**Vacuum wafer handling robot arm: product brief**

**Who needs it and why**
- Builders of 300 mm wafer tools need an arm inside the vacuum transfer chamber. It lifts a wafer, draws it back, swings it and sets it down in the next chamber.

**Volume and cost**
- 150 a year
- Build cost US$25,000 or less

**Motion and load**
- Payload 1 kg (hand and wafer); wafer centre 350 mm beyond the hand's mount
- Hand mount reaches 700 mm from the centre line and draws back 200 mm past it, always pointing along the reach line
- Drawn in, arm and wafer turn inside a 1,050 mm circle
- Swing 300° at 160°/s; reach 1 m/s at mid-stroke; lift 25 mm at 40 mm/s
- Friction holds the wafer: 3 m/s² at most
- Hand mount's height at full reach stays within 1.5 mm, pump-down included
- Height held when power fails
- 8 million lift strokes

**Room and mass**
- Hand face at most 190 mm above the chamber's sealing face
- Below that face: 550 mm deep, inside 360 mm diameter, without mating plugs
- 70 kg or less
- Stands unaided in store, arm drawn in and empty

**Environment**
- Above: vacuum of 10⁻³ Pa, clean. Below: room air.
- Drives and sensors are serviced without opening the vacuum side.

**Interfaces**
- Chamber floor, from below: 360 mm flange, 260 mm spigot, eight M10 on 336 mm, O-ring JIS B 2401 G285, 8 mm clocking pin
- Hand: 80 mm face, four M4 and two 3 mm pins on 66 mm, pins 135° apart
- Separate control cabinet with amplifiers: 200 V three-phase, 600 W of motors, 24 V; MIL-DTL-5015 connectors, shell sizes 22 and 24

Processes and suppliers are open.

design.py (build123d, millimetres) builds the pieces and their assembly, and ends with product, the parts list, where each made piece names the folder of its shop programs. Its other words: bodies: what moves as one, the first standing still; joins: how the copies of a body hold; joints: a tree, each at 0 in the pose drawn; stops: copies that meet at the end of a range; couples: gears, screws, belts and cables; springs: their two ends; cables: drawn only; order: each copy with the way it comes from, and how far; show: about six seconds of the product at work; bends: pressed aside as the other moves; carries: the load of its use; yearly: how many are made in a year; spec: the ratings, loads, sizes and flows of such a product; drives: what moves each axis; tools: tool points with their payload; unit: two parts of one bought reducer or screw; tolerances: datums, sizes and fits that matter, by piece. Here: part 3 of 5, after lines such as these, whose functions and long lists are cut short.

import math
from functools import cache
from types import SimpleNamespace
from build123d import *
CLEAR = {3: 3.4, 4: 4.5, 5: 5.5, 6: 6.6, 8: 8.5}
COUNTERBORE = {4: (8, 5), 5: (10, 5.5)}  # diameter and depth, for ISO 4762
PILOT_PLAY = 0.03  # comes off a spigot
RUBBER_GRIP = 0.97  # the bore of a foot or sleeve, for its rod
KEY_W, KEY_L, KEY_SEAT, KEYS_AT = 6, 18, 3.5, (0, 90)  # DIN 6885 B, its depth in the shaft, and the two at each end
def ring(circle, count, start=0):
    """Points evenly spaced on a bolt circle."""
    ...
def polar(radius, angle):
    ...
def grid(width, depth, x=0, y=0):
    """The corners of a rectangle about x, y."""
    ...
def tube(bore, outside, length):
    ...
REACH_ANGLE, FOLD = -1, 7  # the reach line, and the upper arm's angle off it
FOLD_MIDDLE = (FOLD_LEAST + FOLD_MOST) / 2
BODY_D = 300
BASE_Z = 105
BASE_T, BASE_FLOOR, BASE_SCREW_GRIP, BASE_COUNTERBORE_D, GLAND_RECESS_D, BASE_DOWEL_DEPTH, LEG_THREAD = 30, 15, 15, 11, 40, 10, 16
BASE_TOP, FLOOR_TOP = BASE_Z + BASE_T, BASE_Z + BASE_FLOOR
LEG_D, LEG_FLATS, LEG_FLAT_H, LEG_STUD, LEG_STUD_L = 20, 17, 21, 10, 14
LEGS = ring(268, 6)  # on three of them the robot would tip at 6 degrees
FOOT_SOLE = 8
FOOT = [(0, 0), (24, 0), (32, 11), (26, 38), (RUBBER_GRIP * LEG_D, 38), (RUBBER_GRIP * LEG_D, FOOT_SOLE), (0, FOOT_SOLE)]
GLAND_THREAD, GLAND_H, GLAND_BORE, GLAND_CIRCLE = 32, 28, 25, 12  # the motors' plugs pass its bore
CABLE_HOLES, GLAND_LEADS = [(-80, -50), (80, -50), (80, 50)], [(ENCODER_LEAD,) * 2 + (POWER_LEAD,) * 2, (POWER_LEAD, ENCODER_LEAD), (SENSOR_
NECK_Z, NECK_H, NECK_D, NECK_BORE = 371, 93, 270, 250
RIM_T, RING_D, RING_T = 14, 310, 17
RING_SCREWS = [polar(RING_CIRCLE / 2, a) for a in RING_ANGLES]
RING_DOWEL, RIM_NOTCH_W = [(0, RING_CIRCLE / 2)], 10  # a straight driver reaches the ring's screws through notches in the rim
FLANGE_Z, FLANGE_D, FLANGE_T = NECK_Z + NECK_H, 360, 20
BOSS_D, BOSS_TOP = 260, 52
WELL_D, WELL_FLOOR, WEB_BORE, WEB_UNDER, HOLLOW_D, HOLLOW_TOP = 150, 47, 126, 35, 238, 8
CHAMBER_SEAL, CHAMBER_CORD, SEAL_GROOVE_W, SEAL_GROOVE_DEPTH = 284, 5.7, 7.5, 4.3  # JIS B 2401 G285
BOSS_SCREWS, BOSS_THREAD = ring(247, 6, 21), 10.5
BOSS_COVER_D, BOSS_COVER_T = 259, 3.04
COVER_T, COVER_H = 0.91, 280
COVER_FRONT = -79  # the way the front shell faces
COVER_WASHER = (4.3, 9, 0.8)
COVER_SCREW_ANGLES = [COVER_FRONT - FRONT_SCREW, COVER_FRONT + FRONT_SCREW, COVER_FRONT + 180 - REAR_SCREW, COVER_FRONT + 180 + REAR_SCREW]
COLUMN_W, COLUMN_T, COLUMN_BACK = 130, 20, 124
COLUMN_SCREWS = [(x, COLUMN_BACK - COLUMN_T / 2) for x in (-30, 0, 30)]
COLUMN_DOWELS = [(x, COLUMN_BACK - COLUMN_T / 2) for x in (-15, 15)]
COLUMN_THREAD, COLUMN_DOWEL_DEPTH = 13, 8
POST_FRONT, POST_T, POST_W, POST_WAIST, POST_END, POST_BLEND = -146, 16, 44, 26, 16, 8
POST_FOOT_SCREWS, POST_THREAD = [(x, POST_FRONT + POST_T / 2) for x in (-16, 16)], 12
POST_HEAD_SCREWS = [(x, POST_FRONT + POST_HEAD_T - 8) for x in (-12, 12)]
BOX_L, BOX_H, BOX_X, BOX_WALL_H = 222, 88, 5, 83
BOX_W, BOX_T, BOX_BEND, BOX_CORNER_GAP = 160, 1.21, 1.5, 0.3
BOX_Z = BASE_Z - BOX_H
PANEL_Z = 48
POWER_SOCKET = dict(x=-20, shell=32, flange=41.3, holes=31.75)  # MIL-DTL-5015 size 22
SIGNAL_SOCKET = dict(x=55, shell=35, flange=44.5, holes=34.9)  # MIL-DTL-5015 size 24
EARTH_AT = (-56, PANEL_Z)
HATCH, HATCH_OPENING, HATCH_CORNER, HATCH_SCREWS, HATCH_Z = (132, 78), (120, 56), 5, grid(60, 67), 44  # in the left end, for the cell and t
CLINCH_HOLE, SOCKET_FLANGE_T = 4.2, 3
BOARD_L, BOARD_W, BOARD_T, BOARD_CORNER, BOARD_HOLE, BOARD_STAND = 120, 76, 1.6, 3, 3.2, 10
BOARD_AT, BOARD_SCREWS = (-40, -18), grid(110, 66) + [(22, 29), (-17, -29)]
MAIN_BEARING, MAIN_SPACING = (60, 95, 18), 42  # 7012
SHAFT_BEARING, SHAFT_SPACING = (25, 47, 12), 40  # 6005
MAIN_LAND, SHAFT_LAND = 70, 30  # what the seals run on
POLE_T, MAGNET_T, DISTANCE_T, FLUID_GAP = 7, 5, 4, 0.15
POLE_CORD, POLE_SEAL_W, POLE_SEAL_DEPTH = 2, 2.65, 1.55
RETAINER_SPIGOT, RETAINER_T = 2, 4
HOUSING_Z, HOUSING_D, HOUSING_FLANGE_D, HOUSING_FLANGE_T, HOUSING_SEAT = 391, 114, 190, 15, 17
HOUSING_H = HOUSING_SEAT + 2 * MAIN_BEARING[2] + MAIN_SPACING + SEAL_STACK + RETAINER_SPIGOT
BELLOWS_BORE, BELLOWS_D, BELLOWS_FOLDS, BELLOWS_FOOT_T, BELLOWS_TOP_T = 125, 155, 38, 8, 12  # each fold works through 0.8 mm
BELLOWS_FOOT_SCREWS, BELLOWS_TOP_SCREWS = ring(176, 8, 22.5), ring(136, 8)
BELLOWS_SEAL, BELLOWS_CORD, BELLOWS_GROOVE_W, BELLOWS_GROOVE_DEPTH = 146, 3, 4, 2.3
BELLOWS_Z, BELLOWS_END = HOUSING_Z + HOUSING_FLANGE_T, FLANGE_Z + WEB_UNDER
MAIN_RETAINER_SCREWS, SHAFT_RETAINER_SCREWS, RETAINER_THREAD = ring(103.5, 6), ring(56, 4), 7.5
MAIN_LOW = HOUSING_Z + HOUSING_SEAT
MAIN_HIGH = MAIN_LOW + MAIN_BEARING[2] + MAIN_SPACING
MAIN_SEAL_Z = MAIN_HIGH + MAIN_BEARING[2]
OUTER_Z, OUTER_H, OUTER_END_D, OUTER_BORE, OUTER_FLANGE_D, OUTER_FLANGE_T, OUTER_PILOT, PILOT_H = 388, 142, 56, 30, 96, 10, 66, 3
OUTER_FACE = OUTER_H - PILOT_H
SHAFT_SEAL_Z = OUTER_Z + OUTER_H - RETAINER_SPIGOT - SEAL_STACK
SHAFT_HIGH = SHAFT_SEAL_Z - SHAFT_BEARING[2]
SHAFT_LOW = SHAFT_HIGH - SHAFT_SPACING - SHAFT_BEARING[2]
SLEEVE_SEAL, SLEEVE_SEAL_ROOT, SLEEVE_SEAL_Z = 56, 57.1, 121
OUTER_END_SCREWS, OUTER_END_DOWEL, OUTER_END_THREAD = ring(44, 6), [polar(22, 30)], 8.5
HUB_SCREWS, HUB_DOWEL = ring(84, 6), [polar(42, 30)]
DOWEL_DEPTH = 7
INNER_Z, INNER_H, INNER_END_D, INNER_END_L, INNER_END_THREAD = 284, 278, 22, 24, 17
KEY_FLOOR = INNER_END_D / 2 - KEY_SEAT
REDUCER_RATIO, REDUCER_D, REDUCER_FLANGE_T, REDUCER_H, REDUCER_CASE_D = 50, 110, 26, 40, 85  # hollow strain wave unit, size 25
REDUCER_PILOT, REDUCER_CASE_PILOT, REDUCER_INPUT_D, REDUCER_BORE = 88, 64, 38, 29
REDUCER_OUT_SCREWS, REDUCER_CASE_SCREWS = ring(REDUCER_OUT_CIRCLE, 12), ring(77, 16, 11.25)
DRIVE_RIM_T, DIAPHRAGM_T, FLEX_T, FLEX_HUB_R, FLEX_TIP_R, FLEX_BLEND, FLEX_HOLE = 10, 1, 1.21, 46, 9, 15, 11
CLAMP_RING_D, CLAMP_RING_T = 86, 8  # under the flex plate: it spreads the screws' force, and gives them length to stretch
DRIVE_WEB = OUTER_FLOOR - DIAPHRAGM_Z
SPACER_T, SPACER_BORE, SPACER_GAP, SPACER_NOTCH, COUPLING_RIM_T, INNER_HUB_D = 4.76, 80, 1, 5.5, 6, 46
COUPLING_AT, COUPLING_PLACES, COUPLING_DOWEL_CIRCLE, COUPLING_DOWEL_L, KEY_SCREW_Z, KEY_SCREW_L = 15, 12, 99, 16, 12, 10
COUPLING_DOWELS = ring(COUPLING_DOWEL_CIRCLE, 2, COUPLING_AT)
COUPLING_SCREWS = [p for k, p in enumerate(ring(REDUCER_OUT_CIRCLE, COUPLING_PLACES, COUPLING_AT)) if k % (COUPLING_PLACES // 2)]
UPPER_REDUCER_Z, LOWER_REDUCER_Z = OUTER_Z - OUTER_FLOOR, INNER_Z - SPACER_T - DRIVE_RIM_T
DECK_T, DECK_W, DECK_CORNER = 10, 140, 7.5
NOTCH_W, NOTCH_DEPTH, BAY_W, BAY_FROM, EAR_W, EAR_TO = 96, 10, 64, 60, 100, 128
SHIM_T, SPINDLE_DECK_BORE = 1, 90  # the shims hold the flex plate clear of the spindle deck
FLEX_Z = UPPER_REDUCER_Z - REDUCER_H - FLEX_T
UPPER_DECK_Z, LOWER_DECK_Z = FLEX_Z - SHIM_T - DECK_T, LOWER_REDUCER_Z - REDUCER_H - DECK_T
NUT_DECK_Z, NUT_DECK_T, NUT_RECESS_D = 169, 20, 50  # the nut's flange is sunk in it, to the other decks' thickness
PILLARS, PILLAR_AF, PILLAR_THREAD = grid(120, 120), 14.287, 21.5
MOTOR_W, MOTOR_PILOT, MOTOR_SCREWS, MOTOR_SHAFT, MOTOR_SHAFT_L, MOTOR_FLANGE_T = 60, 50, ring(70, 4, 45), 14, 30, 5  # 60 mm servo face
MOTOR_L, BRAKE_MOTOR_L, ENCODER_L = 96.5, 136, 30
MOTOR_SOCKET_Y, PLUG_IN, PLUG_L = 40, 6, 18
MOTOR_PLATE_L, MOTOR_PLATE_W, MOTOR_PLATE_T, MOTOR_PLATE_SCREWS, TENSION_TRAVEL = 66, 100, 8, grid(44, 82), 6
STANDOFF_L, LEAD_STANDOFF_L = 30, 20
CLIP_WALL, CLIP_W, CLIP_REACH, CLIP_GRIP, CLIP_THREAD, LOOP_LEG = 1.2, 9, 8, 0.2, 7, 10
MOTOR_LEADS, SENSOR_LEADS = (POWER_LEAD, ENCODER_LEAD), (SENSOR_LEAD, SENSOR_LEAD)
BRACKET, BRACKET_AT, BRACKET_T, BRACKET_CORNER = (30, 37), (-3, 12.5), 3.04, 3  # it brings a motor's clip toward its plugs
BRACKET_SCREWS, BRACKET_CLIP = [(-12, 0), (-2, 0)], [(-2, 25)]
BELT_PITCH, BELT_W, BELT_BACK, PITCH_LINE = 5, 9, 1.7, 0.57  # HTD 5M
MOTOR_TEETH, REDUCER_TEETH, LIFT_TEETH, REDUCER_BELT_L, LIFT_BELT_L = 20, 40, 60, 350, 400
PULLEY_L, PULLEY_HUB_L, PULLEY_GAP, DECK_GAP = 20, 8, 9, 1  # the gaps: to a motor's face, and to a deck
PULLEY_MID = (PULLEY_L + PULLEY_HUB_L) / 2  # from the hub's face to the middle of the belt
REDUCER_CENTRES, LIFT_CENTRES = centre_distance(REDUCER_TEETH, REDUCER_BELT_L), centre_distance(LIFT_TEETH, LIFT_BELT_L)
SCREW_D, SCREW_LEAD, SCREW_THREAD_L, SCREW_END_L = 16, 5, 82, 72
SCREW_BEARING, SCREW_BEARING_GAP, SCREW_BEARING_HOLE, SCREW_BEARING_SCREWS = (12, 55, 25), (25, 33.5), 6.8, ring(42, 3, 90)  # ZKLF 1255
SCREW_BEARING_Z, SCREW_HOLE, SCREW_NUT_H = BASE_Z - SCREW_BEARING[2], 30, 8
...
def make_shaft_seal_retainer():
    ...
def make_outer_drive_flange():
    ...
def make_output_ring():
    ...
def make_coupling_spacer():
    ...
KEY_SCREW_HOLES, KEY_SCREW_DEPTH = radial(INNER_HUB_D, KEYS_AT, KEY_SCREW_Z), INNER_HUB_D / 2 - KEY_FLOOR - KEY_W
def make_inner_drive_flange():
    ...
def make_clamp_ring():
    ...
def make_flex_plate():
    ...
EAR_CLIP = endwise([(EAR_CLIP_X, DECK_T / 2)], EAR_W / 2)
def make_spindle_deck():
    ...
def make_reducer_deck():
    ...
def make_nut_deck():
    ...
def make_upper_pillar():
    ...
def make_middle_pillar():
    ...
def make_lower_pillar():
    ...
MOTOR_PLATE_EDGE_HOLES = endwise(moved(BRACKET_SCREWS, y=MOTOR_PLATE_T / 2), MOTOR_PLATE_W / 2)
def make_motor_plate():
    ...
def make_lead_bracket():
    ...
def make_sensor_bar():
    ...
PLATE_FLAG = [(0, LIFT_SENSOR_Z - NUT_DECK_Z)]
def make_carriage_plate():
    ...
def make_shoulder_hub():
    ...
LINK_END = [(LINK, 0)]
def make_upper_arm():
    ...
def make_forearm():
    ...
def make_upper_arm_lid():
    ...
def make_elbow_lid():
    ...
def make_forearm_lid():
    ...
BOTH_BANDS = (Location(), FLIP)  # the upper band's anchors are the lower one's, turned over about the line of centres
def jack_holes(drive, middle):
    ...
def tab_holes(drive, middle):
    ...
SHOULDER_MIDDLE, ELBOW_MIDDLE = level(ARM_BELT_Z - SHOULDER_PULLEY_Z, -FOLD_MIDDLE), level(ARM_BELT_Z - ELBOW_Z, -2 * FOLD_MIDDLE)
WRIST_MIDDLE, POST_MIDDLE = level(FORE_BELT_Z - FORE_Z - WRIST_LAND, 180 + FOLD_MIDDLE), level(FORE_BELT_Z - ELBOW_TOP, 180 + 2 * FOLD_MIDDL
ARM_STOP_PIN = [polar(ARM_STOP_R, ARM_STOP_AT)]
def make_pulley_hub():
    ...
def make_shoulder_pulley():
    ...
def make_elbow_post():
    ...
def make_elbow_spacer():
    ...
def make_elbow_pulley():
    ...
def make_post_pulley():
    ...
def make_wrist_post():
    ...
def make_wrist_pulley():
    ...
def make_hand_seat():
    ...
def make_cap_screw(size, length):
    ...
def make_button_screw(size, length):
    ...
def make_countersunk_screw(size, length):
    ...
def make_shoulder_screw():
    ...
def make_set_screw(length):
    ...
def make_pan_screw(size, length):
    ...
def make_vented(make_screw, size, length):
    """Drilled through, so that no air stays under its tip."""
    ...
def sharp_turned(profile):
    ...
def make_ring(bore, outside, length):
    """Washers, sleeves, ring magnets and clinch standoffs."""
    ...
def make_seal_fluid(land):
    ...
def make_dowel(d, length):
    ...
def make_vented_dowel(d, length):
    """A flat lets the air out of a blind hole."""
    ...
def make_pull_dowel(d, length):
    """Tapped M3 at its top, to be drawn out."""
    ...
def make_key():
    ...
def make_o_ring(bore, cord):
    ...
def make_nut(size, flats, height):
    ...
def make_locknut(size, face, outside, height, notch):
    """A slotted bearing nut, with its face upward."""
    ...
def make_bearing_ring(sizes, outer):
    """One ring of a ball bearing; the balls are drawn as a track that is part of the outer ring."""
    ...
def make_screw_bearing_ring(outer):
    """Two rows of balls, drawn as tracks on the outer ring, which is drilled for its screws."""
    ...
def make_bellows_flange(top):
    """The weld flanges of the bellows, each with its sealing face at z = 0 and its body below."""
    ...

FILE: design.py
BELLOWS_L = BELLOWS_END - BELLOWS_Z - BELLOWS_FOOT_T - BELLOWS_TOP_T


def make_bellows():
    wall = 5  # on the diameter; its leaves are then 0.2 thick
    zigzag = [((BELLOWS_D, BELLOWS_BORE + wall)[k % 2], k * BELLOWS_L / (2 * BELLOWS_FOLDS)) for k in range(2 * BELLOWS_FOLDS + 1)]
    return sharp_turned(zigzag + [(d - wall, z) for d, z in reversed(zigzag)])


REDUCER_INPUT_L = REDUCER_H + DECK_T + DECK_GAP + PULLEY_L


@cache
def make_reducer_output():
    """Flexspline and the outer ring of the cross-roller bearing."""
    pilot = REDUCER_PILOT - PILOT_PLAY
    with BuildPart() as output:
        revolve(section([(REDUCER_CASE_D + 0.1, -REDUCER_FLANGE_T), (REDUCER_D, -REDUCER_FLANGE_T), (REDUCER_D, 0), (pilot, 0), (pilot, PILOT_H),
                         (REDUCER_INPUT_D + 0.1, PILOT_H), (REDUCER_INPUT_D + 0.1, -5), (62, -5), (62, -30), (63, -30), (63, -6), (REDUCER_CASE_D + 0.1, -6),
                         (REDUCER_CASE_D + 0.1, -13), (REDUCER_CASE_D + 6.1, -16), (REDUCER_CASE_D + 0.1, -19)], False), Axis.Z)
        drill(down(REDUCER_OUT_SCREWS, 0), CLEAR[4], REDUCER_FLANGE_T)
    return output.part


@cache
def make_reducer_case():
    """Circular spline and the inner ring of the cross-roller bearing."""
    pilot, end = REDUCER_CASE_PILOT - PILOT_PLAY, -REDUCER_H - PILOT_H
    with BuildPart() as case:
        revolve(section([(REDUCER_INPUT_D + 0.1, end), (pilot, end), (pilot, -REDUCER_H), (REDUCER_CASE_D, -REDUCER_H), (REDUCER_CASE_D, -19),
                         (REDUCER_CASE_D + 6, -16), (REDUCER_CASE_D, -13), (REDUCER_CASE_D, -6.1), (68, -6.1), (68, -19), (63.1, -19), (63.1, -30.1),
                         (REDUCER_INPUT_D + 0.1, -30.1)], False), Axis.Z)
        drill(up(REDUCER_CASE_SCREWS, -REDUCER_H), 4, 9)
    return case.part


@cache
def make_reducer_input():
    """Wave generator on its hollow shaft, with a flat for the pulley's set screw."""
    with BuildPart() as shaft:
        revolve(section([(REDUCER_BORE, -REDUCER_INPUT_L), (REDUCER_INPUT_D, -REDUCER_INPUT_L), (REDUCER_INPUT_D, -30), (61.9, -30), (61.9, -20),
                         (44, -20), (44, -5.1), (REDUCER_INPUT_D, -5.1), (REDUCER_INPUT_D, 0), (REDUCER_BORE, 0)], False), Axis.Z)
        flat(REDUCER_INPUT_D, -REDUCER_INPUT_L, PULLEY_L)
    return shaft.part


def flat(diameter, z, length):
    with Locations((0, diameter / 2 - 0.5, z)):
        Box(diameter, 1, length, align=(Align.CENTER, Align.MIN, Align.MIN), mode=Mode.SUBTRACT)


def motor_sockets(length):
    """Heights of the power socket and the encoder socket on a motor's side."""
    return -length + ENCODER_L + 14, -length + ENCODER_L / 2


def plug_nose(grip):
    """One corner is cut, so that the plug goes in one way only."""
    with BuildSketch(Plane.XZ) as nose:
        Rectangle(14 + grip, 10 + grip)
        chamfer(nose.vertices().sort_by(lambda corner: corner.X + corner.Y)[-1], 3)
    return nose.sketch


@cache
def make_motor(length):
    body = length - ENCODER_L
    with BuildPart() as motor:
        with BuildSketch():
            RectangleRounded(MOTOR_W, MOTOR_W, 4)
        extrude(amount=-body)
        with Locations(*down([(1.2 * x, 1.2 * y) for x, y in MOTOR_SCREWS], -MOTOR_FLANGE_T)):
            Box(19, 19, body, align=FROM_TOP, mode=Mode.SUBTRACT)
        Cylinder(MOTOR_W / 2 - 3, length, align=FROM_TOP)
        Cylinder((MOTOR_PILOT - PILOT_PLAY) / 2, PILOT_H, align=STANDING)
        drill(down(MOTOR_SCREWS, 0), CLEAR[5], MOTOR_FLANGE_T)
        for z in motor_sockets(length):
            with Locations((0, MOTOR_SOCKET_Y, z)):
                Box(18, 16, 14, align=(Align.CENTER, Align.MAX, Align.CENTER))
            extrude(plug_nose(0).moved(Pos(0, MOTOR_SOCKET_Y, z)), PLUG_IN, mode=Mode.SUBTRACT)
        drill(down(CENTRE, PILOT_H), MOTOR_SHAFT + 0.1, 64)
        drill(down(CENTRE, -11.9), 32.6, 40.2)
    return motor.part


@cache
def make_motor_rotor():
    with BuildPart() as rotor:
        revolve(section([(0, -60), (MOTOR_SHAFT, -60), (MOTOR_SHAFT, -52), (32, -52), (32, -12), (MOTOR_SHAFT, -12), (MOTOR_SHAFT, MOTOR_SHAFT_L), (0, MOTOR_SHAFT_L)]), Axis.Z)
        flat(MOTOR_SHAFT, MOTOR_PLATE_T, MOTOR_SHAFT_L)
    return rotor.part


@cache
def make_motor_plug():
    with BuildPart() as plug:
        extrude(plug_nose(0.04), PLUG_IN)
        Box(17, PLUG_L - PLUG_IN, 13, align=(Align.CENTER, Align.MIN, Align.CENTER))
    return plug.part


def tip_radius(teeth):
    return teeth * BELT_PITCH / (2 * math.pi) - PITCH_LINE


def tooth_places(teeth):
    return ring(2 * tip_radius(teeth) - 1, teeth)


@cache
def make_toothed_pulley(teeth, bore, hub):
    with BuildPart() as pulley:
        with BuildSketch():
            Circle(tip_radius(teeth))
            with Locations(*tooth_places(teeth)):
                Circle(1.6, mode=Mode.SUBTRACT)
        extrude(amount=PULLEY_L - 1)
        drill(up(CENTRE, 0), 3 * tip_radius(teeth), PULLEY_HUB_L)
        Cylinder(hub / 2, PULLEY_HUB_L, align=STANDING)
        with Locations((0, 0, PULLEY_HUB_L), (0, 0, PULLEY_L - 1)):
            Cylinder(tip_radius(teeth) + 2.5, 1, align=STANDING)
        drill(up(CENTRE, 0), bore, PULLEY_L)
        drill(radial(hub, [90], PULLEY_HUB_L / 2), 4, hub / 2)
    return pulley.part


MOTOR_PULLEY, REDUCER_PULLEY, LIFT_PULLEY = (MOTOR_TEETH, MOTOR_SHAFT, 26), (REDUCER_TEETH, REDUCER_INPUT_D, 52), (LIFT_TEETH, SCREW_BEARING[0], 26)
SET_SCREW_L = 6


def set_screw_place(pulley):
    return radial(pulley[1] - 1 + 2 * SET_SCREW_L, [90], PULLEY_HUB_L / 2)[0]


@cache
def make_toothed_belt(teeth, centres):
    wheels = [(0, 0, tip_radius(teeth)), (centres, 0, tip_radius(MOTOR_TEETH))]
    way = tangent_angles(wheels)[1]
    start, end = (Vector(*on_circle(wheel, way)) - Vector(*polar(0.5, way)) for wheel in wheels)
    count = round((end - start).length / BELT_PITCH)
    run = [start + (end - start) * (k / count) for k in range(3, count - 2)]
    with BuildPart() as belt:
        with BuildSketch():
            add(wrap(grown(wheels, BELT_BACK)))
            add(wrap(wheels), mode=Mode.SUBTRACT)
            with Locations(*[(p.X, side * p.Y) for p in run for side in (-1, 1)]):
                Circle(1.5)
        extrude(amount=BELT_W / 2, both=True)
    return belt.part


def band_face(drive, turn, offset):
    """One face of a band whose large pulley has turned from the middle of the reach: from the clamp round both pulleys to the sliding tab."""
    large, small = (0, 0, drive.large / 2 + offset), (LINK, 0, drive.small / 2 + offset)
    leaves, fixed, nose = tangent_angles([large, small])[1], TAB_FROM - TAB_SPAN + 2 * turn, NOSE_AT + turn
    with BuildLine() as face:
        ThreePointArc(*(on_circle(small, angle) for angle in (fixed, (fixed + leaves) / 2, leaves)))
        Line(on_circle(small, leaves), on_circle(large, leaves))
        CenterArc(large[:2], large[2], leaves, nose - leaves)
        bend_in = CenterArc(polar(drive.large / 2 - drive.nose, nose), drive.nose + offset, nose, NOSE_TURN)
        Line(bend_in @ 1, bend_in @ 1 + (bend_in % 1) * (NOSE_RUN + drive.corner))
    return Wire(face.edges())


def make_band(drive, turn):
    with BuildPart() as band:
        with BuildSketch():
            with BuildLine():
                inside, outside = (band_face(drive, turn, side * drive.t / 2) for side in (-1, 1))
                add([inside, outside])
                Line(inside @ 0, outside @ 0)
                Line(inside @ 1, outside @ 1)
            make_face()
        extrude(amount=drive.w / 2, both=True)
        drill([Pos(LINK, 0) * level(0, 2 * turn) * place for place in radial(drive.small + 2, TAB_SCREWS_AT, 0)], drive.hole, 2)
    return band.part


def make_fixed_tab(drive):
    """It clamps the band's end to the pulley, and has a flat under each screw's head."""
    inside, seats = drive.small + drive.t, radial(drive.small + 2 * drive.tab_t, TAB_SCREWS_AT, 0)
    with BuildPart() as tab:
        revolve(level(-drive.w / 2, TAB_FROM - TAB_SPAN) * section(tube(inside, drive.small + 2 * (drive.tab_t + TAB_FLAT), drive.w), False), Axis.Z, TAB_SPAN)
        with Locations(*seats):
            Box(2 * drive.w, 2 * drive.w, 1, align=STANDING, mode=Mode.SUBTRACT)
        drill(seats, drive.hole, 2 * drive.tab_t)
    return tab.part


def make_sliding_tab(drive):
    """The band is welded into its middle, in line with the jack screw."""
    with BuildPart() as tab:
        Box(2 * drive.screw, drive.w, drive.tab_l, align=FROM_TOP)
        drill(down(CENTRE, 0), drive.screw, drive.tab_l - drive.screw)
    return tab.part


def make_ball_screw():
    """Its shoulder is at z = 0; the end is finished for the pulley, the bearing and an M12 x 1 nut."""
    with BuildPart() as screw:
        revolve(section([(0, -SCREW_END_L), (SCREW_BEARING[0], -SCREW_END_L), (SCREW_BEARING[0], 0), (SCREW_D, 0), (SCREW_D, SCREW_THREAD_L), (0, SCREW_THREAD_L)]), Axis.Z)
        flat(SCREW_BEARING[0], 1 - PULLEY_L, PULLEY_HUB_L - 2)
    return screw.part


def make_ball_nut():
    with BuildPart() as nut:
        with BuildSketch():
            Circle(NUT_FLANGE_D / 2)
            Rectangle(NUT_FLATS, NUT_FLANGE_D, mode=Mode.INTERSECT)
        extrude(amount=NUT_FLANGE_T)
        Cylinder((NUT_D - PILOT_PLAY) / 2, NUT_L - NUT_FLANGE_T, align=FROM_TOP)
        drill(down(CENTRE, NUT_FLANGE_T), SCREW_D + 0.06, NUT_L)
        drill(down(NUT_SCREWS, NUT_FLANGE_T), CLEAR[5], NUT_FLANGE_T)
    return nut.part


def rail_section(play=0):
    with BuildSketch(Plane.XZ) as profile:
        Rectangle(RAIL_W + 2 * play, RAIL_H + play, align=(Align.CENTER, Align.MIN))
        with Locations(*[(side * RAIL_W / 2, RAIL_H - 4) for side in (-1, 1)]):
            Circle(1.8 - play, mode=Mode.SUBTRACT)
    return profile.sketch


@cache
def make_rail():
    with BuildPart() as rail:
        extrude(rail_section(), -RAIL_L)
        drill(up([(0, y) for y in RAIL_HOLES], 0), 5, RAIL_THREAD)
    return rail.part


@cache
def make_rail_block():
    with BuildPart() as block:
        with Locations((0, 0, BLOCK_UNDER)):
            Box(BLOCK_W, 40, BLOCK_TOP - BLOCK_UNDER, align=STANDING)
            Box(BLOCK_W - 1, BLOCK_L, BLOCK_TOP - BLOCK_UNDER - 1, align=STANDING)
        extrude(rail_section(0.02), BLOCK_L, both=True, mode=Mode.SUBTRACT)
        drill(down(BLOCK_HOLES, BLOCK_TOP), 4, BLOCK_THREAD)
    return block.part


SENSOR_TAIL, SENSOR_FORK, SENSOR_SLOT = 18, 13, 9


@cache
def make_slotted_sensor():
    with BuildPart() as sensor:
        Box(2 * SENSOR_SCREWS + 6, 7, SENSOR_EAR_T, align=STANDING)
        with Locations((0, 0, -SENSOR_TAIL)):
            Box(13.4, 7, SENSOR_TAIL + SENSOR_FORK, align=STANDING)
        with Locations((0, 0, SENSOR_FORK)):
            Box(5, 7, SENSOR_SLOT, align=FROM_TOP, mode=Mode.SUBTRACT)
        drill(up([(side * SENSOR_SCREWS, 0) for side in (-1, 1)], 0), 3.2, SENSOR_EAR_T)
    return sensor.part


MOTOR_STANDOFF, LEAD_STANDOFF = (5, STANDOFF_L, 9, 8, 10), (3, LEAD_STANDOFF_L, 5.5, 6, 7)


@cache
def make_standoff(size, length, flats, stud, thread):
    with BuildPart() as standoff:
        with BuildSketch():
            RegularPolygon(flats / 2, 6, major_radius=False)
        extrude(amount=length)
        Cylinder(size / 2, stud, align=FROM_TOP)
        drill(down(CENTRE, length), size, thread)
    return standoff.part


SOCKET_TAIL = 14


def make_panel_socket(socket):
    with BuildPart() as piece:
        with BuildSketch():
            RectangleRounded(socket["flange"], socket["flange"], 4)
        extrude(amount=SOCKET_FLANGE_T)
        with Locations((0, 0, -SOCKET_TAIL)):
            Cylinder(socket["shell"] / 2, SOCKET_TAIL + 18, align=STANDING)
        drill(down(CENTRE, 18), socket["shell"] - 4, 14)
        with Locations((0, socket["shell"] / 2 - 2, 4)):  # key
            Box(2, 3, 14, align=STANDING)
        with Locations(*down(ring(22, 12) + ring(11, 6) + CENTRE, 4)):
            Cylinder(0.8, 8, align=STANDING)
        drill(down(grid(socket["holes"], socket["holes"]), SOCKET_FLANGE_T), CLEAR[3], SOCKET_FLANGE_T)
    return piece.part


LUG_L, LUG_T = 16, 0.8


def make_earth_lug():
    with BuildPart() as lug:
        with BuildSketch():
            Circle(4)
            Rectangle(4, LUG_L, align=(Align.CENTER, Align.MIN))
            Circle(2.15, mode=Mode.SUBTRACT)
        extrude(amount=LUG_T)
        with Locations((0, LUG_L, 0)):
            Box(4, 7, 4, align=(Align.CENTER, Align.MAX, Align.MIN))
    return lug.part


@cache
def make_clinch_nut():
    return sharp_turned([(3, -0.9), (CLINCH_HOLE, -0.9), (CLINCH_HOLE, 0), (6.3, 0), (6.3, 1.5), (3, 1.5)])


def make_earth_stud():
    return sharp_turned([(0, 0), (4, 0), (4, 11.5), (3.1, 12), (0, 12)])


def gland_ways(leads):
    return ring(GLAND_CIRCLE, len(leads), 45)


def make_gland(leads):
    """Its long thread lines the hole; its split insert is laid round the leads once their plugs are through, and grips each."""
    with BuildPart() as gland:
        revolve(section([(GLAND_BORE, -BASE_FLOOR), (GLAND_THREAD, -BASE_FLOOR), (GLAND_THREAD, GLAND_H - 4), (GLAND_BORE + 2, GLAND_H), (0, GLAND_H), (0, 12), (GLAND_BORE, 12)], False), Axis.Z)
        for z, height in ((0, 5), (11, 12)):
            with BuildSketch(Plane.XY.offset(z)):
                RegularPolygon(18, 6, major_radius=False)
                Circle(GLAND_BORE / 2 + 1, mode=Mode.SUBTRACT)
            extrude(amount=height)
        for way, d in zip(gland_ways(leads), leads):
            drill(down([way], GLAND_H), d, GLAND_H)
    return gland.part


def clip_ways(leads):
    """The two leads lie one above the other, over the clip's seat."""
    first, second = leads
    return [(CLIP_REACH, CLIP_WALL + first / 2), (CLIP_REACH, CLIP_WALL + first + CLIP_GRIP + second / 2)]


@cache
def make_cable_clip(leads):
    with BuildPart() as clip:
        with BuildSketch(Plane.XZ):
            with Locations((-CLIP_W / 2, 0)):
                Rectangle(CLIP_REACH + CLIP_W / 2, 2 * CLIP_WALL, align=Align.MIN)
            for grow, mode in ((CLIP_WALL, Mode.ADD), (0, Mode.SUBTRACT)):
                for way, d in zip(clip_ways(leads), leads):
                    with Locations(way):
                        Circle((d - CLIP_GRIP) / 2 + grow, mode=mode)
        extrude(amount=CLIP_W / 2, both=True)
        drill(up(CENTRE, 0), CLEAR[3], 2 * CLIP_WALL)
    return clip.part


@cache
def make_foot():
    with BuildPart() as foot:
        revolve(section(FOOT, False), Axis.Z)
        fillet(foot.edges().filter_by(GeomType.CIRCLE).filter_by(lambda edge: edge.radius > LEG_D / 2 + 1), 2)
    return foot.part


# ---------------------------------------------------------------- places
FACING = Rot(90, 0, 0)  # a plate's top then looks along -y
ARM_ANGLE = REACH_ANGLE - FOLD
OUTER, INNER = level(0, ARM_ANGLE), level(0, REACH_ANGLE)
ARM = level(ARM_Z, ARM_ANGLE)
ELBOW = OUTER * Pos(LINK, 0, 0)
ELBOW_TURNED = ELBOW * level(0, 2 * FOLD)
FORE = ELBOW_TURNED * level(FORE_Z)
WRIST_FIXED = FORE * Pos(LINK, 0, WRIST_LAND)
WRIST = WRIST_FIXED * level(0, -FOLD)
COLUMN = Pos(0, COLUMN_BACK, BASE_TOP) * FACING
PLATE = Pos(0, PLATE_BACK, NUT_DECK_Z) * FACING
POST = Location(Plane((0, POST_FRONT, BASE_TOP), (-1, 0, 0), (0, 1, 0)))
BAR = Location(Plane((DECK_W / 2 - NOTCH_DEPTH, BAR_Y, BAR_Z), (0, 1, 0), (1, 0, 0)))
CLIPS = [level(LOWER_DECK_Z) * EAR_CLIP[0], COLUMN * COLUMN_CLIP[0]]
GLANDS = up(CABLE_HOLES, BASE_Z)
STOP = COLUMN * Pos(*COLUMN_STOP[0], COLUMN_T + STOP_FACE) * FLIP
COLUMN_STOP_BACK = COLUMN * up(COLUMN_STOP, 0)[0]
RAIL_Y = PLATE_BACK + BLOCK_TOP
BOX = Pos(BOX_X, 0, BOX_Z)
BOARD = BOX * Pos(*BOARD_AT, BOARD_STAND)
EARTH = BOX * endwise([EARTH_AT], BOX_W / 2, -1)[0]

# Each drive lies along +x of its own frame; its motor's sockets look along +y of the motor.
SHOULDER_DRIVE, ROTATION_DRIVE, LIFT_DRIVE = level(0, 180), level(0, 0), level(0, -90)
SHOULDER_MOTOR = SHOULDER_DRIVE * Pos(REDUCER_CENTRES, 0, UPPER_DECK_Z - STANDOFF_L - MOTOR_PLATE_T)
ROTATION_MOTOR = ROTATION_DRIVE * Pos(REDUCER_CENTRES, 0, LOWER_DECK_Z) * FLIP
LIFT_MOTOR = LIFT_DRIVE * Pos(LIFT_CENTRES, 0, FLOOR_TOP + STANDOFF_L + MOTOR_PLATE_T) * FLIP
MOTORS = [SHOULDER_MOTOR, ROTATION_MOTOR, LIFT_MOTOR]
MOTOR_LENGTHS = [MOTOR_L, MOTOR_L, BRAKE_MOTOR_L]
REDUCER_INPUTS = [SHOULDER_DRIVE * level(UPPER_REDUCER_Z), ROTATION_DRIVE * level(LOWER_REDUCER_Z)]
REDUCER_OUTPUTS = [OUTER * level(UPPER_REDUCER_Z), INNER * level(LOWER_REDUCER_Z)]
REDUCER_PULLEYS = [place * level(PULLEY_L - REDUCER_INPUT_L) * Rot(0, 180, 0) for place in REDUCER_INPUTS]
LIFT_PULLEY_AT = LIFT_DRIVE * level(LIFT_PULLEY_Z)
SHOULDER_BELT_Z = UPPER_REDUCER_Z - REDUCER_INPUT_L + PULLEY_L - PULLEY_MID
MOTOR_PULLEYS = [SHOULDER_DRIVE * Pos(REDUCER_CENTRES, 0, SHOULDER_BELT_Z - PULLEY_MID), ROTATION_MOTOR * level(PULLEY_GAP + PULLEY_L) * Rot(0, 180, 0),
                 LIFT_MOTOR * level(PULLEY_GAP)]
LEAD_STANDOFFS = [motor * p for motor in MOTORS[:2] for p in MOTOR_PLATE_EDGE_HOLES]
BRACKETS = [motor * endwise([(0, MOTOR_PLATE_T / 2)], MOTOR_PLATE_W / 2 + LEAD_STANDOFF_L)[0] for motor in MOTORS[:2]]
LEAD_CLIPS = [place * down(BRACKET_CLIP, BRACKET_T)[0] for place in BRACKETS] + [POST * p for p in POST_CLIPS]
MOTOR_PLUGS = [motor * Pos(0, MOTOR_SOCKET_Y, z) for motor, length in zip(MOTORS, MOTOR_LENGTHS) for z in motor_sockets(length)]
SENSORS = [BAR * p * level(0, 90) for p in up(BAR_SENSORS, 0)] + [COLUMN * Pos(*COLUMN_SENSOR[0], COLUMN_T)]


def band_places(drive, middle, small_middle):
    """For each of a link's two bands: its clamp, its sliding tab and its jack screw; and the four screws of the clamps."""
    jacks = jack_holes(drive, middle)
    return SimpleNamespace(fixed=[small_middle * way * level(-drive.step / 2) for way in BOTH_BANDS], jacks=jacks,
                           sliding=[place * level(drive.tab_at + drive.tab_l - drive.ear_at - drive.ear_t) for place in jacks],
                           screws=[place * level(drive.tab_t + drive.t / 2) for place in tab_holes(drive, small_middle)])


ARM_TURN, ARM_BELT, FORE_BELT = FOLD - FOLD_MIDDLE, OUTER * level(ARM_BELT_Z), FORE * Pos(LINK, 0) * level(FORE_BELT_Z - FORE_Z, 180)
ARM_TABS = band_places(ARM_BANDS, INNER * level(SHOULDER_PULLEY_Z) * SHOULDER_MIDDLE, ELBOW_TURNED * level(ELBOW_Z) * ELBOW_MIDDLE)
FORE_TABS = band_places(FORE_BANDS, WRIST * WRIST_MIDDLE, ELBOW * level(ELBOW_TOP) * POST_MIDDLE)
POLE_LEVELS = (DISTANCE_T, DISTANCE_T + POLE_T + MAGNET_T)
COVER_SCREWS = [place for z in COVER_SCREW_HEIGHTS for place in radial(BODY_D + 2 * COVER_T, COVER_SCREW_ANGLES, BASE_Z + z)]
SET_SCREWS = [place * set_screw_place(pulley) for places, pulley in ((MOTOR_PULLEYS, MOTOR_PULLEY), (REDUCER_PULLEYS, REDUCER_PULLEY), ([LIFT_PULLEY_AT], LIFT_PULLEY)) for place in places]
SHAFT_END, COUPLING = INNER * level(PULLEY_HUB_Z + PULLEY_HUB_TOP), INNER * level(INNER_Z)

KEY_SCREWS = [COUPLING * p * level(KEY_SCREW_L - KEY_SCREW_DEPTH) for p in KEY_SCREW_HOLES]
BIG_WASHER_T, STOP_WASHER_T, LOCK_WASHER_T, TOOTHED_WASHER_T = 1, 3, 2, 0.5
MOTOR_PLATE_WASHERS = [motor * p for motor, faces in zip(MOTORS, (up(MOTOR_PLATE_SCREWS, 0), down(MOTOR_PLATE_SCREWS, MOTOR_PLATE_T), up(MOTOR_PLATE_SCREWS, 0))) for p in faces]

if __name__ == "__main__":
    upper_pillar, middle_pillar, lower_pillar, leg = make_upper_pillar(), make_middle_pillar(), make_lower_pillar(), make_leg()
    motor_plate, main_pole, shaft_pole = make_motor_plate(), make_main_seal_pole(), make_shaft_seal_pole()
    bracket, spacer = make_lead_bracket(), make_coupling_spacer()
    assembly = Compound(children=[
        level(BASE_Z) * make_base_plate(),  # Base plate-1
        *[p * leg for p in down(LEGS, FOOT_SOLE)],  # Leg
        *[p * make_foot() for p in down(LEGS, 0)],  # Foot
        GLANDS[0] * make_gland(GLAND_LEADS[0]),  # Cable gland-1
        GLANDS[1] * make_gland(GLAND_LEADS[1]),  # Rotation gland-1
        GLANDS[2] * make_gland(GLAND_LEADS[2]),  # Sensor gland-1
        COLUMN * make_rail_column(),  # Rail column-1
        POST * make_front_post(),  # Front post-1
        *[p * make_cap_screw(6, 25) for p in up(COLUMN_SCREWS, BASE_TOP - BASE_SCREW_GRIP) + down(COLUMN_SCREWS + POST_HEAD_SCREWS, NECK_Z + RIM_T)],  # Frame screw
        *[p * make_dowel(5, 16) for z in (BASE_TOP, NECK_Z) for p in down(COLUMN_DOWELS, z - COLUMN_DOWEL_DEPTH)],  # Column dowel
        *[p * make_button_screw(5, 25) for p in up(POST_FOOT_SCREWS, BASE_TOP - BASE_SCREW_GRIP)],  # Post screw
        level(NECK_Z) * make_neck(),  # Neck-1
        level(FLANGE_Z) * make_mounting_flange(),  # Mounting flange-1
        *[p * make_cap_screw(5, 25) for p in up(RING_SCREWS, FLANGE_Z - RING_T)],  # Neck screw
        Pos(*RING_DOWEL[0], FLANGE_Z + DOWEL_DEPTH - 12) * make_dowel(5, 12),  # Neck dowel-1
        level(FLANGE_Z + FLANGE_T - SEAL_GROOVE_DEPTH + CHAMBER_CORD / 2) * make_o_ring(CHAMBER_SEAL, CHAMBER_CORD),  # Chamber O-ring-1
        level(FLANGE_Z + BOSS_TOP) * make_boss_cover(),  # Boss cover-1
        *[p * make_vented(make_cap_screw, 5, 12) for p in down(BOSS_SCREWS, FLANGE_Z + BOSS_TOP + BOSS_COVER_T)],  # Boss cover screw
        level(BASE_Z, COVER_FRONT) * make_front_cover(),  # Front cover-1
        level(BASE_Z, COVER_FRONT + 180) * make_rear_cover(),  # Rear cover-1
        *[p * make_ring(*COVER_WASHER) for p in COVER_SCREWS],  # Cover washer
        *[p * level(COVER_WASHER[2]) * make_pan_screw(4, 8) for p in COVER_SCREWS],  # Cover screw
        BOX * make_connector_box(),  # Connector box-1
        *[p * make_pan_screw(4, 8) for p in up(BASE_BOX_SCREWS, BASE_Z - BOX_T)],  # Box screw
        BOX * endwise([(POWER_SOCKET["x"], PANEL_Z)], BOX_W / 2)[0] * make_panel_socket(POWER_SOCKET),  # Power connector-1
        BOX * endwise([(SIGNAL_SOCKET["x"], PANEL_Z)], BOX_W / 2)[0] * make_panel_socket(SIGNAL_SOCKET),  # Signal connector-1
        *[BOX * p * make_clinch_nut() for p in endwise(SOCKET_SCREWS, BOX_W / 2 - BOX_T, -1) + [HATCH_FACE * p for p in up(HATCH_SCREWS, -BOX_T)]],  # Clinch nut
        *[BOX * p * make_pan_screw(3, 8) for p in endwise(SOCKET_SCREWS, BOX_W / 2 + SOCKET_FLANGE_T)],  # Connector screw
        BOX * HATCH_FACE * make_box_hatch(),  # Box hatch-1
        *[BOX * HATCH_FACE * p * make_pan_screw(3, 8) for p in down(HATCH_SCREWS, BOX_T)],  # Hatch screw
        EARTH * make_earth_stud(),  # Earth stud-1
        EARTH * level(BOX_T) * make_ring(4.3, 8, TOOTHED_WASHER_T),  # Earth washer-1
        EARTH * level(BOX_T + TOOTHED_WASHER_T) * make_earth_lug(),  # Earth lug-1
        EARTH * level(BOX_T + TOOTHED_WASHER_T + LUG_T) * make_nut(4, 7, 3.2),  # Earth nut-1
        *[BOX * p * make_ring(3, CLINCH_HOLE, BOARD_STAND) for p in down(BOARD_STANDOFFS, 0)],  # Board standoff
        BOARD * make_junction_board(),  # Junction board-1
        *[BOARD * p * make_pan_screw(3, 8) for p in down(BOARD_SCREWS, BOARD_T)],  # Board screw

        level(BASE_Z) * make_bearing_holder(),  # Bearing holder-1
        *[p * make_cap_screw(5, 16) for p in up(HOLDER_SCREWS, BASE_Z - HOLDER_T)],  # Holder screw
        level(SCREW_BEARING_Z) * make_screw_bearing_ring(True),  # Screw bearing outer ring-1
        level(SCREW_BEARING_Z) * make_screw_bearing_ring(False),  # Screw bearing inner ring-1
        *[p * make_cap_screw(6, 35) for p in up(SCREW_BEARING_SCREWS, SCREW_BEARING_Z)],  # Screw bearing screw
        level(SCREW_BEARING_Z - SCREW_NUT_H) * make_locknut(12, 18, 22, SCREW_NUT_H, 3),  # Screw locknut-1
        level(BASE_Z) * make_screw_collar(),  # Screw collar-1
        LIFT_PULLEY_AT * make_toothed_pulley(*LIFT_PULLEY),  # Lift pulley-1
        LIFT_PULLEY_AT * level(PULLEY_L) * make_ball_screw(),  # Ball screw-1
        LIFT_PULLEY_AT * level(PULLEY_MID) * make_toothed_belt(LIFT_TEETH, LIFT_CENTRES),  # Lift belt-1
        level(NUT_DECK_Z + DECK_T) * make_ball_nut(),  # Ball nut-1
        *[p * make_button_screw(5, 20) for p in down(NUT_SCREWS, NUT_DECK_Z + DECK_T + NUT_FLANGE_T)],  # Ball nut screw
        *[Pos(x, RAIL_Y, RAIL_Z) * FACING * make_rail() for x in RAIL_X],  # Rail
        *[Pos(x, RAIL_Y, z) * FACING * make_rail_block() for x in RAIL_X for z in BLOCK_Z],  # Rail block
        *[COLUMN * p * make_ring(5.3, 10, BIG_WASHER_T) for p in up(COLUMN_RAIL_SCREWS, 0)],  # Rail washer
        *[COLUMN * p * make_cap_screw(5, 25) for p in up(COLUMN_RAIL_SCREWS, -BIG_WASHER_T)],  # Rail screw
        STOP * make_lift_stop_pin(),  # Lift stop pin-1
        STOP * make_ring(RUBBER_GRIP * STOP_NOSE_D, STOP_SLEEVE, STOP_SLEEVE_L),  # Lift buffer-1
        COLUMN_STOP_BACK * make_ring(17, 30, STOP_WASHER_T),  # Lift stop washer-1
        COLUMN_STOP_BACK * level(STOP_WASHER_T) * make_nut(STOP_THREAD, 24, 14.8),  # Lift stop nut-1
        PLATE * make_carriage_plate(),  # Carriage plate-1
        *[PLATE * p * make_cap_screw(4, 12) for p in down(PLATE_BLOCK_SCREWS, PLATE_T - COUNTERBORE[4][1])],  # Block screw
        *[PLATE * p * make_cap_screw(5, 20) for p in up(PLATE_DECK_SCREWS, 0)],  # Carriage screw
        *[PLATE * p * make_dowel(BLOCK_PIN_D, BLOCK_PIN_L) for p in up(PLATE_BLOCK_PINS, PLATE_T)],  # Block pin
        *[PLATE * p * make_dowel(5, 16) for p in up(PLATE_DECK_DOWELS, PLATE_T + DOWEL_DEPTH)],  # Deck dowel
        PLATE * Pos(*PLATE_FLAG[0], -FLAG_OUT) * make_dowel(FLAG_D, FLAG_L),  # Lift flag-1
        *[p * make_cable_clip(SENSOR_LEADS) for p in CLIPS],  # Cable clip
        *[p * make_standoff(*LEAD_STANDOFF) for p in LEAD_STANDOFFS],  # Lead standoff
        *[p * bracket for p in BRACKETS],  # Lead bracket
        *[place * p * make_pan_screw(3, 8) for place in BRACKETS for p in down(BRACKET_SCREWS, BRACKET_T)],  # Bracket screw
        *[p * make_cable_clip(MOTOR_LEADS) for p in LEAD_CLIPS],  # Lead clip
        *[p * level(2 * CLIP_WALL) * make_pan_screw(3, 8) for p in CLIPS + LEAD_CLIPS],  # Clip screw
        BAR * make_sensor_bar(),  # Sensor bar-1
        *[BAR * p * make_countersunk_screw(3, 10) for p in down(BAR_SCREWS, BAR_T)],  # Sensor bar screw
        *[p * make_slotted_sensor() for p in SENSORS],  # Home sensor
        *[p * Pos(side * SENSOR_SCREWS, 0, SENSOR_EAR_T) * make_pan_screw(3, 8) for p in SENSORS for side in (-1, 1)],  # Sensor screw
        level(NUT_DECK_Z) * make_nut_deck(),  # Nut deck-1
        level(UPPER_DECK_Z + DECK_T) * Rot(0, 180, 0) * make_spindle_deck(),  # Spindle deck-1
        level(FLEX_Z) * make_flex_plate(),  # Flex plate-1
        level(FLEX_Z - CLAMP_RING_T) * make_clamp_ring(),  # Clamp ring-1
        level(LOWER_DECK_Z) * make_reducer_deck(),  # Reducer deck-1
        *[p * upper_pillar for p in down(PILLARS, FLEX_Z + FLEX_T)],  # Upper pillar
        *[p * middle_pillar for p in down(PILLARS, LOWER_DECK_Z + DECK_T)],  # Middle pillar
        *[p * make_ring(10.1, 16, SHIM_T) for p in down(PILLARS, UPPER_DECK_Z + DECK_T)],  # Deck shim
        *[p * lower_pillar for p in down(PILLARS, NUT_DECK_Z + NUT_DECK_T)],  # Lower pillar
        *[p * make_shoulder_screw() for p in up(PILLARS, NUT_DECK_Z)],  # Pillar screw

        *[p * motor_plate for p in MOTORS],  # Motor plate
        *[p * make_motor(MOTOR_L) for p in MOTORS[:2]],  # Arm motor
        *[p * make_motor_rotor() for p in MOTORS[:2]],  # Arm motor rotor
        LIFT_MOTOR * make_motor(BRAKE_MOTOR_L),  # Lift motor-1
        LIFT_MOTOR * make_motor_rotor(),  # Lift motor rotor-1
        *[p * make_motor_plug() for p in MOTOR_PLUGS[::2]],  # Motor plug
        *[p * make_motor_plug() for p in MOTOR_PLUGS[1::2]],  # Encoder plug
        *[motor * p * make_cap_screw(5, 12) for motor in MOTORS for p in up(MOTOR_SCREWS, -MOTOR_FLANGE_T)],  # Motor screw
        *[motor * p * make_standoff(*MOTOR_STANDOFF) for motor in MOTORS[::2] for p in up(MOTOR_PLATE_SCREWS, MOTOR_PLATE_T + STANDOFF_L)],  # Motor standoff
        *[p * make_ring(5.3, 10, BIG_WASHER_T) for p in MOTOR_PLATE_WASHERS],  # Motor plate washer
        *[p * level(BIG_WASHER_T) * make_cap_screw(5, 16) for p in MOTOR_PLATE_WASHERS],  # Motor plate screw
        *[p * make_toothed_pulley(*MOTOR_PULLEY) for p in MOTOR_PULLEYS],  # Motor pulley
        *[p * make_toothed_pulley(*REDUCER_PULLEY) for p in REDUCER_PULLEYS],  # Reducer pulley
        *[p * make_set_screw(SET_SCREW_L) for p in SET_SCREWS],  # Set screw
        *[p * level(PULLEY_MID) * Rot(0, 180, 0) * make_toothed_belt(REDUCER_TEETH, REDUCER_CENTRES) for p in REDUCER_PULLEYS],  # Reducer belt
        *[p * make_reducer_case() for p in REDUCER_INPUTS],  # Reducer case
        *[p * make_reducer_input() for p in REDUCER_INPUTS],  # Wave generator
        *[p * make_reducer_output() for p in REDUCER_OUTPUTS],  # Reducer output
        *[p * make_cap_screw(4, 16) for p in up(REDUCER_CASE_SCREWS, FLEX_Z - CLAMP_RING_T)],  # Flex plate screw
        *[p * make_cap_screw(4, 16) for p in up(REDUCER_CASE_SCREWS, LOWER_DECK_Z)],  # Reducer case screw
        *[place * p * make_cap_screw(4, 35) for place in REDUCER_OUTPUTS for p in up(REDUCER_OUT_SCREWS, -REDUCER_FLANGE_T)],  # Reducer output screw
        REDUCER_OUTPUTS[0] * make_outer_drive_flange(),  # Outer drive flange-1
        REDUCER_OUTPUTS[1] * make_output_ring(),  # Output ring-1
        *[COUPLING * level(-SPACER_T, a) * spacer for a in (0, 180)],  # Coupling spacer
        COUPLING * make_inner_drive_flange(),  # Inner drive flange-1
        *[COUPLING * p * make_pull_dowel(5, COUPLING_DOWEL_L) for p in down(COUPLING_DOWELS, COUPLING_RIM_T - COUPLING_DOWEL_L)],  # Coupling dowel
        *[COUPLING * p * make_cap_screw(4, 20) for p in down(COUPLING_SCREWS, COUPLING_RIM_T)],  # Coupling screw
        *[p * make_set_screw(KEY_SCREW_L) for p in KEY_SCREWS],  # Key screw
        *[OUTER * p * make_cap_screw(5, 12) for p in up(OUTER_END_SCREWS, OUTER_Z - DRIVE_WEB)],  # Drive flange screw

        level(HOUSING_Z) * make_seal_housing(),  # Seal housing-1
        *[level(z) * make_bearing_ring(MAIN_BEARING, True) for z in (MAIN_LOW, MAIN_HIGH)],  # Main bearing outer ring
        *[level(z) * make_bearing_ring(MAIN_BEARING, False) for z in (MAIN_LOW, MAIN_HIGH)],  # Main bearing inner ring
        level(MAIN_HIGH - MAIN_SPACING) * make_main_outer_spacer(),  # Main outer spacer-1
        level(MAIN_HIGH - MAIN_SPACING) * make_main_inner_spacer(),  # Main inner spacer-1
        level(MAIN_SEAL_Z) * make_main_distance_ring(),  # Main distance ring-1
        *[level(MAIN_SEAL_Z + z) * main_pole for z in POLE_LEVELS],  # Main seal pole
        *[level(MAIN_SEAL_Z + z + POLE_T / 2) * make_o_ring(MAIN_BEARING[1] - 2 * POLE_CORD, POLE_CORD) for z in POLE_LEVELS],  # Main pole O-ring
        level(MAIN_SEAL_Z + DISTANCE_T + POLE_T) * make_ring(MAIN_LAND + 8, MAIN_BEARING[1] - 0.2, MAGNET_T),  # Main seal magnet-1
        *[level(MAIN_SEAL_Z + z) * make_seal_fluid(MAIN_LAND) for z in POLE_LEVELS],  # Main seal fluid
        level(HOUSING_Z + HOUSING_H) * make_main_seal_retainer(),  # Main seal retainer-1
        *[p * make_vented(make_countersunk_screw, 4, 10) for p in down(MAIN_RETAINER_SCREWS, HOUSING_Z + HOUSING_H + RETAINER_T)],  # Main retainer screw
        OUTER * level(OUTER_Z) * make_outer_shaft(),  # Outer shaft-1
        level(MAIN_SEAL_Z) * make_seal_sleeve(),  # Seal sleeve-1
        level(OUTER_Z + SLEEVE_SEAL_Z) * make_o_ring(SLEEVE_SEAL, POLE_CORD),  # Sleeve O-ring-1
        OUTER * level(MAIN_LOW - 11) * make_locknut(60, 70, 80, 11, 7),  # Main locknut-1
        *[level(z) * make_bearing_ring(SHAFT_BEARING, True) for z in (SHAFT_LOW, SHAFT_HIGH)],  # Shaft bearing outer ring
        *[level(z) * make_bearing_ring(SHAFT_BEARING, False) for z in (SHAFT_LOW, SHAFT_HIGH)],  # Shaft bearing inner ring
        level(SHAFT_HIGH - SHAFT_SPACING) * make_shaft_outer_spacer(),  # Shaft outer spacer-1
        level(SHAFT_HIGH - SHAFT_SPACING) * make_shaft_inner_spacer(),  # Shaft inner spacer-1
        level(SHAFT_SEAL_Z) * make_shaft_distance_ring(),  # Shaft distance ring-1
        *[level(SHAFT_SEAL_Z + z) * shaft_pole for z in POLE_LEVELS],  # Shaft seal pole
        *[level(SHAFT_SEAL_Z + z + POLE_T / 2) * make_o_ring(SHAFT_BEARING[1] - 2 * POLE_CORD, POLE_CORD) for z in POLE_LEVELS],  # Shaft pole O-ring
        level(SHAFT_SEAL_Z + DISTANCE_T + POLE_T) * make_ring(SHAFT_LAND + 5, SHAFT_BEARING[1] - 0.2, MAGNET_T),  # Shaft seal magnet-1
        *[level(SHAFT_SEAL_Z + z) * make_seal_fluid(SHAFT_LAND) for z in POLE_LEVELS],  # Shaft seal fluid
        OUTER * level(OUTER_Z + OUTER_H) * make_shaft_seal_retainer(),  # Shaft seal retainer-1
        *[OUTER * p * make_vented(make_countersunk_screw, 3, 10) for p in down(SHAFT_RETAINER_SCREWS, OUTER_Z + OUTER_H + RETAINER_T)],  # Shaft retainer screw
        INNER * level(INNER_Z) * make_inner_shaft(),  # Inner shaft-1
        INNER * level(SHAFT_LOW - 7) * make_locknut(25, 31, 38, 7, 5),  # Shaft locknut-1
        INNER * level(PULLEY_HUB_Z) * make_pulley_hub(),  # Pulley hub-1
        INNER * Pos(*PULLEY_DOWEL[0], PULLEY_HUB_Z + PULLEY_HUB_H - 6) * make_dowel(5, 12),  # Pulley dowel-1
        SHAFT_END * make_ring(8.7, 13.5, LOCK_WASHER_T),  # Wedge lock washer-1
        SHAFT_END * level(LOCK_WASHER_T) * make_vented(make_cap_screw, 8, 20),  # Shaft end screw-1
        *[INNER * level(z, a) * Pos(KEY_FLOOR + KEY_W / 2, 0) * make_key() for z in (INNER_Z, PULLEY_HUB_Z) for a in KEYS_AT],  # Shaft key
        *[OUTER * p * make_dowel(5, 12) for p in down(OUTER_END_DOWEL, OUTER_Z - DRIVE_WEB) + down(HUB_DOWEL, OUTER_Z + OUTER_FACE - 6) + down(ARM_DOWEL, ARM_Z - 6)],  # Outer shaft dowel
        level(BELLOWS_Z) * FLIP * make_bellows_flange(False),  # Bellows lower flange-1
        level(BELLOWS_END) * make_bellows_flange(True),  # Bellows upper flange-1
        level(BELLOWS_Z + BELLOWS_FOOT_T) * make_bellows(),  # Bellows-1
        *[level(z) * make_o_ring(BELLOWS_SEAL, BELLOWS_CORD) for z in (BELLOWS_Z + BELLOWS_GROOVE_DEPTH / 2, BELLOWS_END - BELLOWS_GROOVE_DEPTH / 2)],  # Bellows O-ring
        *[p * make_cap_screw(5, 16) for p in down(BELLOWS_FOOT_SCREWS, BELLOWS_Z + BELLOWS_FOOT_T)],  # Bellows lower screw
        *[p * make_vented(make_cap_screw, 4, 20) for p in down(BELLOWS_TOP_SCREWS, FLANGE_Z + WELL_FLOOR)],  # Bellows upper screw

        OUTER * level(HUB_Z) * make_shoulder_hub(),  # Shoulder hub-1
        *[OUTER * p * make_vented(make_cap_screw, 5, 16) for p in down(HUB_SCREWS, ARM_Z - COUNTERBORE[5][1])],  # Hub screw
        ARM * make_upper_arm(),  # Upper arm-1
        *[ARM * p * make_vented(make_cap_screw, 5, 12) for p in down(ARM_SCREWS, ARM_FLOOR - COUNTERBORE[5][1])],  # Upper arm screw
        ARM * level(ARM_H) * make_upper_arm_lid(),  # Upper arm lid-1
        ARM * level(ARM_H) * make_elbow_lid(),  # Elbow lid-1
        INNER * level(SHOULDER_PULLEY_Z) * make_shoulder_pulley(),  # Shoulder pulley-1
        *[INNER * p * make_vented(make_cap_screw, 5, 16) for p in down(PULLEY_SCREWS, SHOULDER_PULLEY_Z + SHOULDER_WEB)],  # Shoulder pulley screw
        INNER * Pos(*ARM_STOP_PIN[0], ARM_Z + ARM_STOP_PLAY) * make_dowel(ARM_STOP_D, ARM_STOP_L),  # Reach stop pin-1
        INNER * up(ARM_STOP_PIN, SHOULDER_PULLEY_Z)[0] * make_ring(RUBBER_GRIP * ARM_STOP_D, ARM_STOP_SLEEVE, ARM_STOP_SLEEVE_L),  # Reach buffer-1

        ARM_BELT * level(-ARM_BANDS.step / 2) * make_band(ARM_BANDS, ARM_TURN),  # Upper arm belt-1
        ARM_BELT * FLIP * level(-ARM_BANDS.step / 2) * make_band(ARM_BANDS, -ARM_TURN),  # Upper arm return belt-1
        *[p * make_fixed_tab(ARM_BANDS) for p in ARM_TABS.fixed],  # Elbow tab
        *[p * make_vented(make_button_screw, 5, 10) for p in ARM_TABS.screws],  # Elbow tab screw
        *[p * make_sliding_tab(ARM_BANDS) for p in ARM_TABS.sliding],  # Shoulder tab
        *[p * make_vented(make_cap_screw, 5, 30) for p in ARM_TABS.jacks],  # Shoulder jack screw
        ELBOW * level(POST_Z) * make_elbow_post(),  # Elbow post-1
        *[ELBOW * p * make_vented(make_cap_screw, 5, 12) for p in up(ELBOW_SCREWS, ARM_Z + COUNTERBORE[5][1])],  # Elbow post screw
        *[ELBOW * p * make_vented_dowel(3, 8) for p in down(ELBOW_DOWEL, POST_Z - ELBOW_DOWEL_DEPTH) + down(POST_TOP_DOWEL, POST_Z + ELBOW_POST_H - ELBOW_DOWEL_DEPTH)],  # Elbow post dowel
        *[ELBOW * level(z) * make_bearing_ring(THIN_BEARING, True) for z in (ELBOW_Z, ELBOW_TOP - THIN_BEARING[2])],  # Elbow bearing outer ring
        *[ELBOW * level(z) * make_bearing_ring(THIN_BEARING, False) for z in (ELBOW_Z, ELBOW_TOP - THIN_BEARING[2])],  # Elbow bearing inner ring
        ELBOW * level(ELBOW_Z + THIN_BEARING[2]) * make_elbow_spacer(),  # Elbow spacer-1
        ELBOW_TURNED * level(ELBOW_Z) * make_elbow_pulley(),  # Elbow pulley-1
        ELBOW * level(ELBOW_TOP) * make_post_pulley(),  # Post pulley-1
        *[ELBOW * p * make_vented(make_cap_screw, 4, 20) for p in down(POST_TOP_SCREWS, ELBOW_TOP + POST_PULLEY_H - COUNTERBORE[4][1])],  # Post pulley screw
        FORE * make_forearm(),  # Forearm-1
        *[FORE * p * make_vented(make_countersunk_screw, 4, 10) for p in down(FORE_SCREWS, FORE_FLOOR)],  # Forearm screw
        *[FORE * p * make_vented_dowel(4, 10) for p in down(FORE_DOWEL, -6) + down(LINK_END, WRIST_LAND - 5)],  # Forearm dowel
        FORE * level(FORE_H) * make_forearm_lid(),  # Forearm lid-1
        *[p * make_vented(make_button_screw, 3, 8) for p in [ARM * p for p in down(ARM_LID_SCREWS, ARM_H + ARM_LID_T)] + [FORE * p for p in down(FORE_LID_SCREWS, FORE_H + FORE_LID_T)]],  # Lid screw
        FORE_BELT * level(-FORE_BANDS.step / 2) * make_band(FORE_BANDS, -ARM_TURN),  # Forearm belt-1
        FORE_BELT * FLIP * level(-FORE_BANDS.step / 2) * make_band(FORE_BANDS, ARM_TURN),  # Forearm return belt-1
        *[p * make_fixed_tab(FORE_BANDS) for p in FORE_TABS.fixed],  # Post tab
        *[p * make_vented(make_button_screw, 3, 8) for p in FORE_TABS.screws],  # Post tab screw
        *[p * make_sliding_tab(FORE_BANDS) for p in FORE_TABS.sliding],  # Wrist tab
        *[p * make_vented(make_cap_screw, 3, 16) for p in FORE_TABS.jacks],  # Wrist jack screw
        WRIST_FIXED * make_wrist_post(),  # Wrist post-1
        *[WRIST_FIXED * p * make_vented(make_countersunk_screw, 4, 16) for p in down(WRIST_SCREWS, WRIST_POST_H)],  # Wrist post screw
        WRIST_FIXED * make_bearing_ring(THIN_BEARING, False),  # Wrist bearing inner ring-1
        WRIST * make_bearing_ring(THIN_BEARING, True),  # Wrist bearing outer ring-1
        WRIST * make_wrist_pulley(),  # Wrist pulley-1
        WRIST * make_hand_seat(),  # Hand seat-1
        *[WRIST * p * make_vented(make_countersunk_screw, 3, 16) for p in down(SEAT_SCREWS, SEAT_TOP)],  # Hand seat screw
        WRIST * Pos(*SEAT_DOWEL[0], SEAT_UNDER - 6) * make_dowel(4, 10),  # Hand seat dowel-1
    ])

# ---------------------------------------------------------------- the product
UP, DOWN, BACK, FRONT, RIGHT, LEFT = [0, 0, 1], [0, 0, -1], [0, 1, 0], [0, -1, 0], [1, 0, 0], [-1, 0, 0]
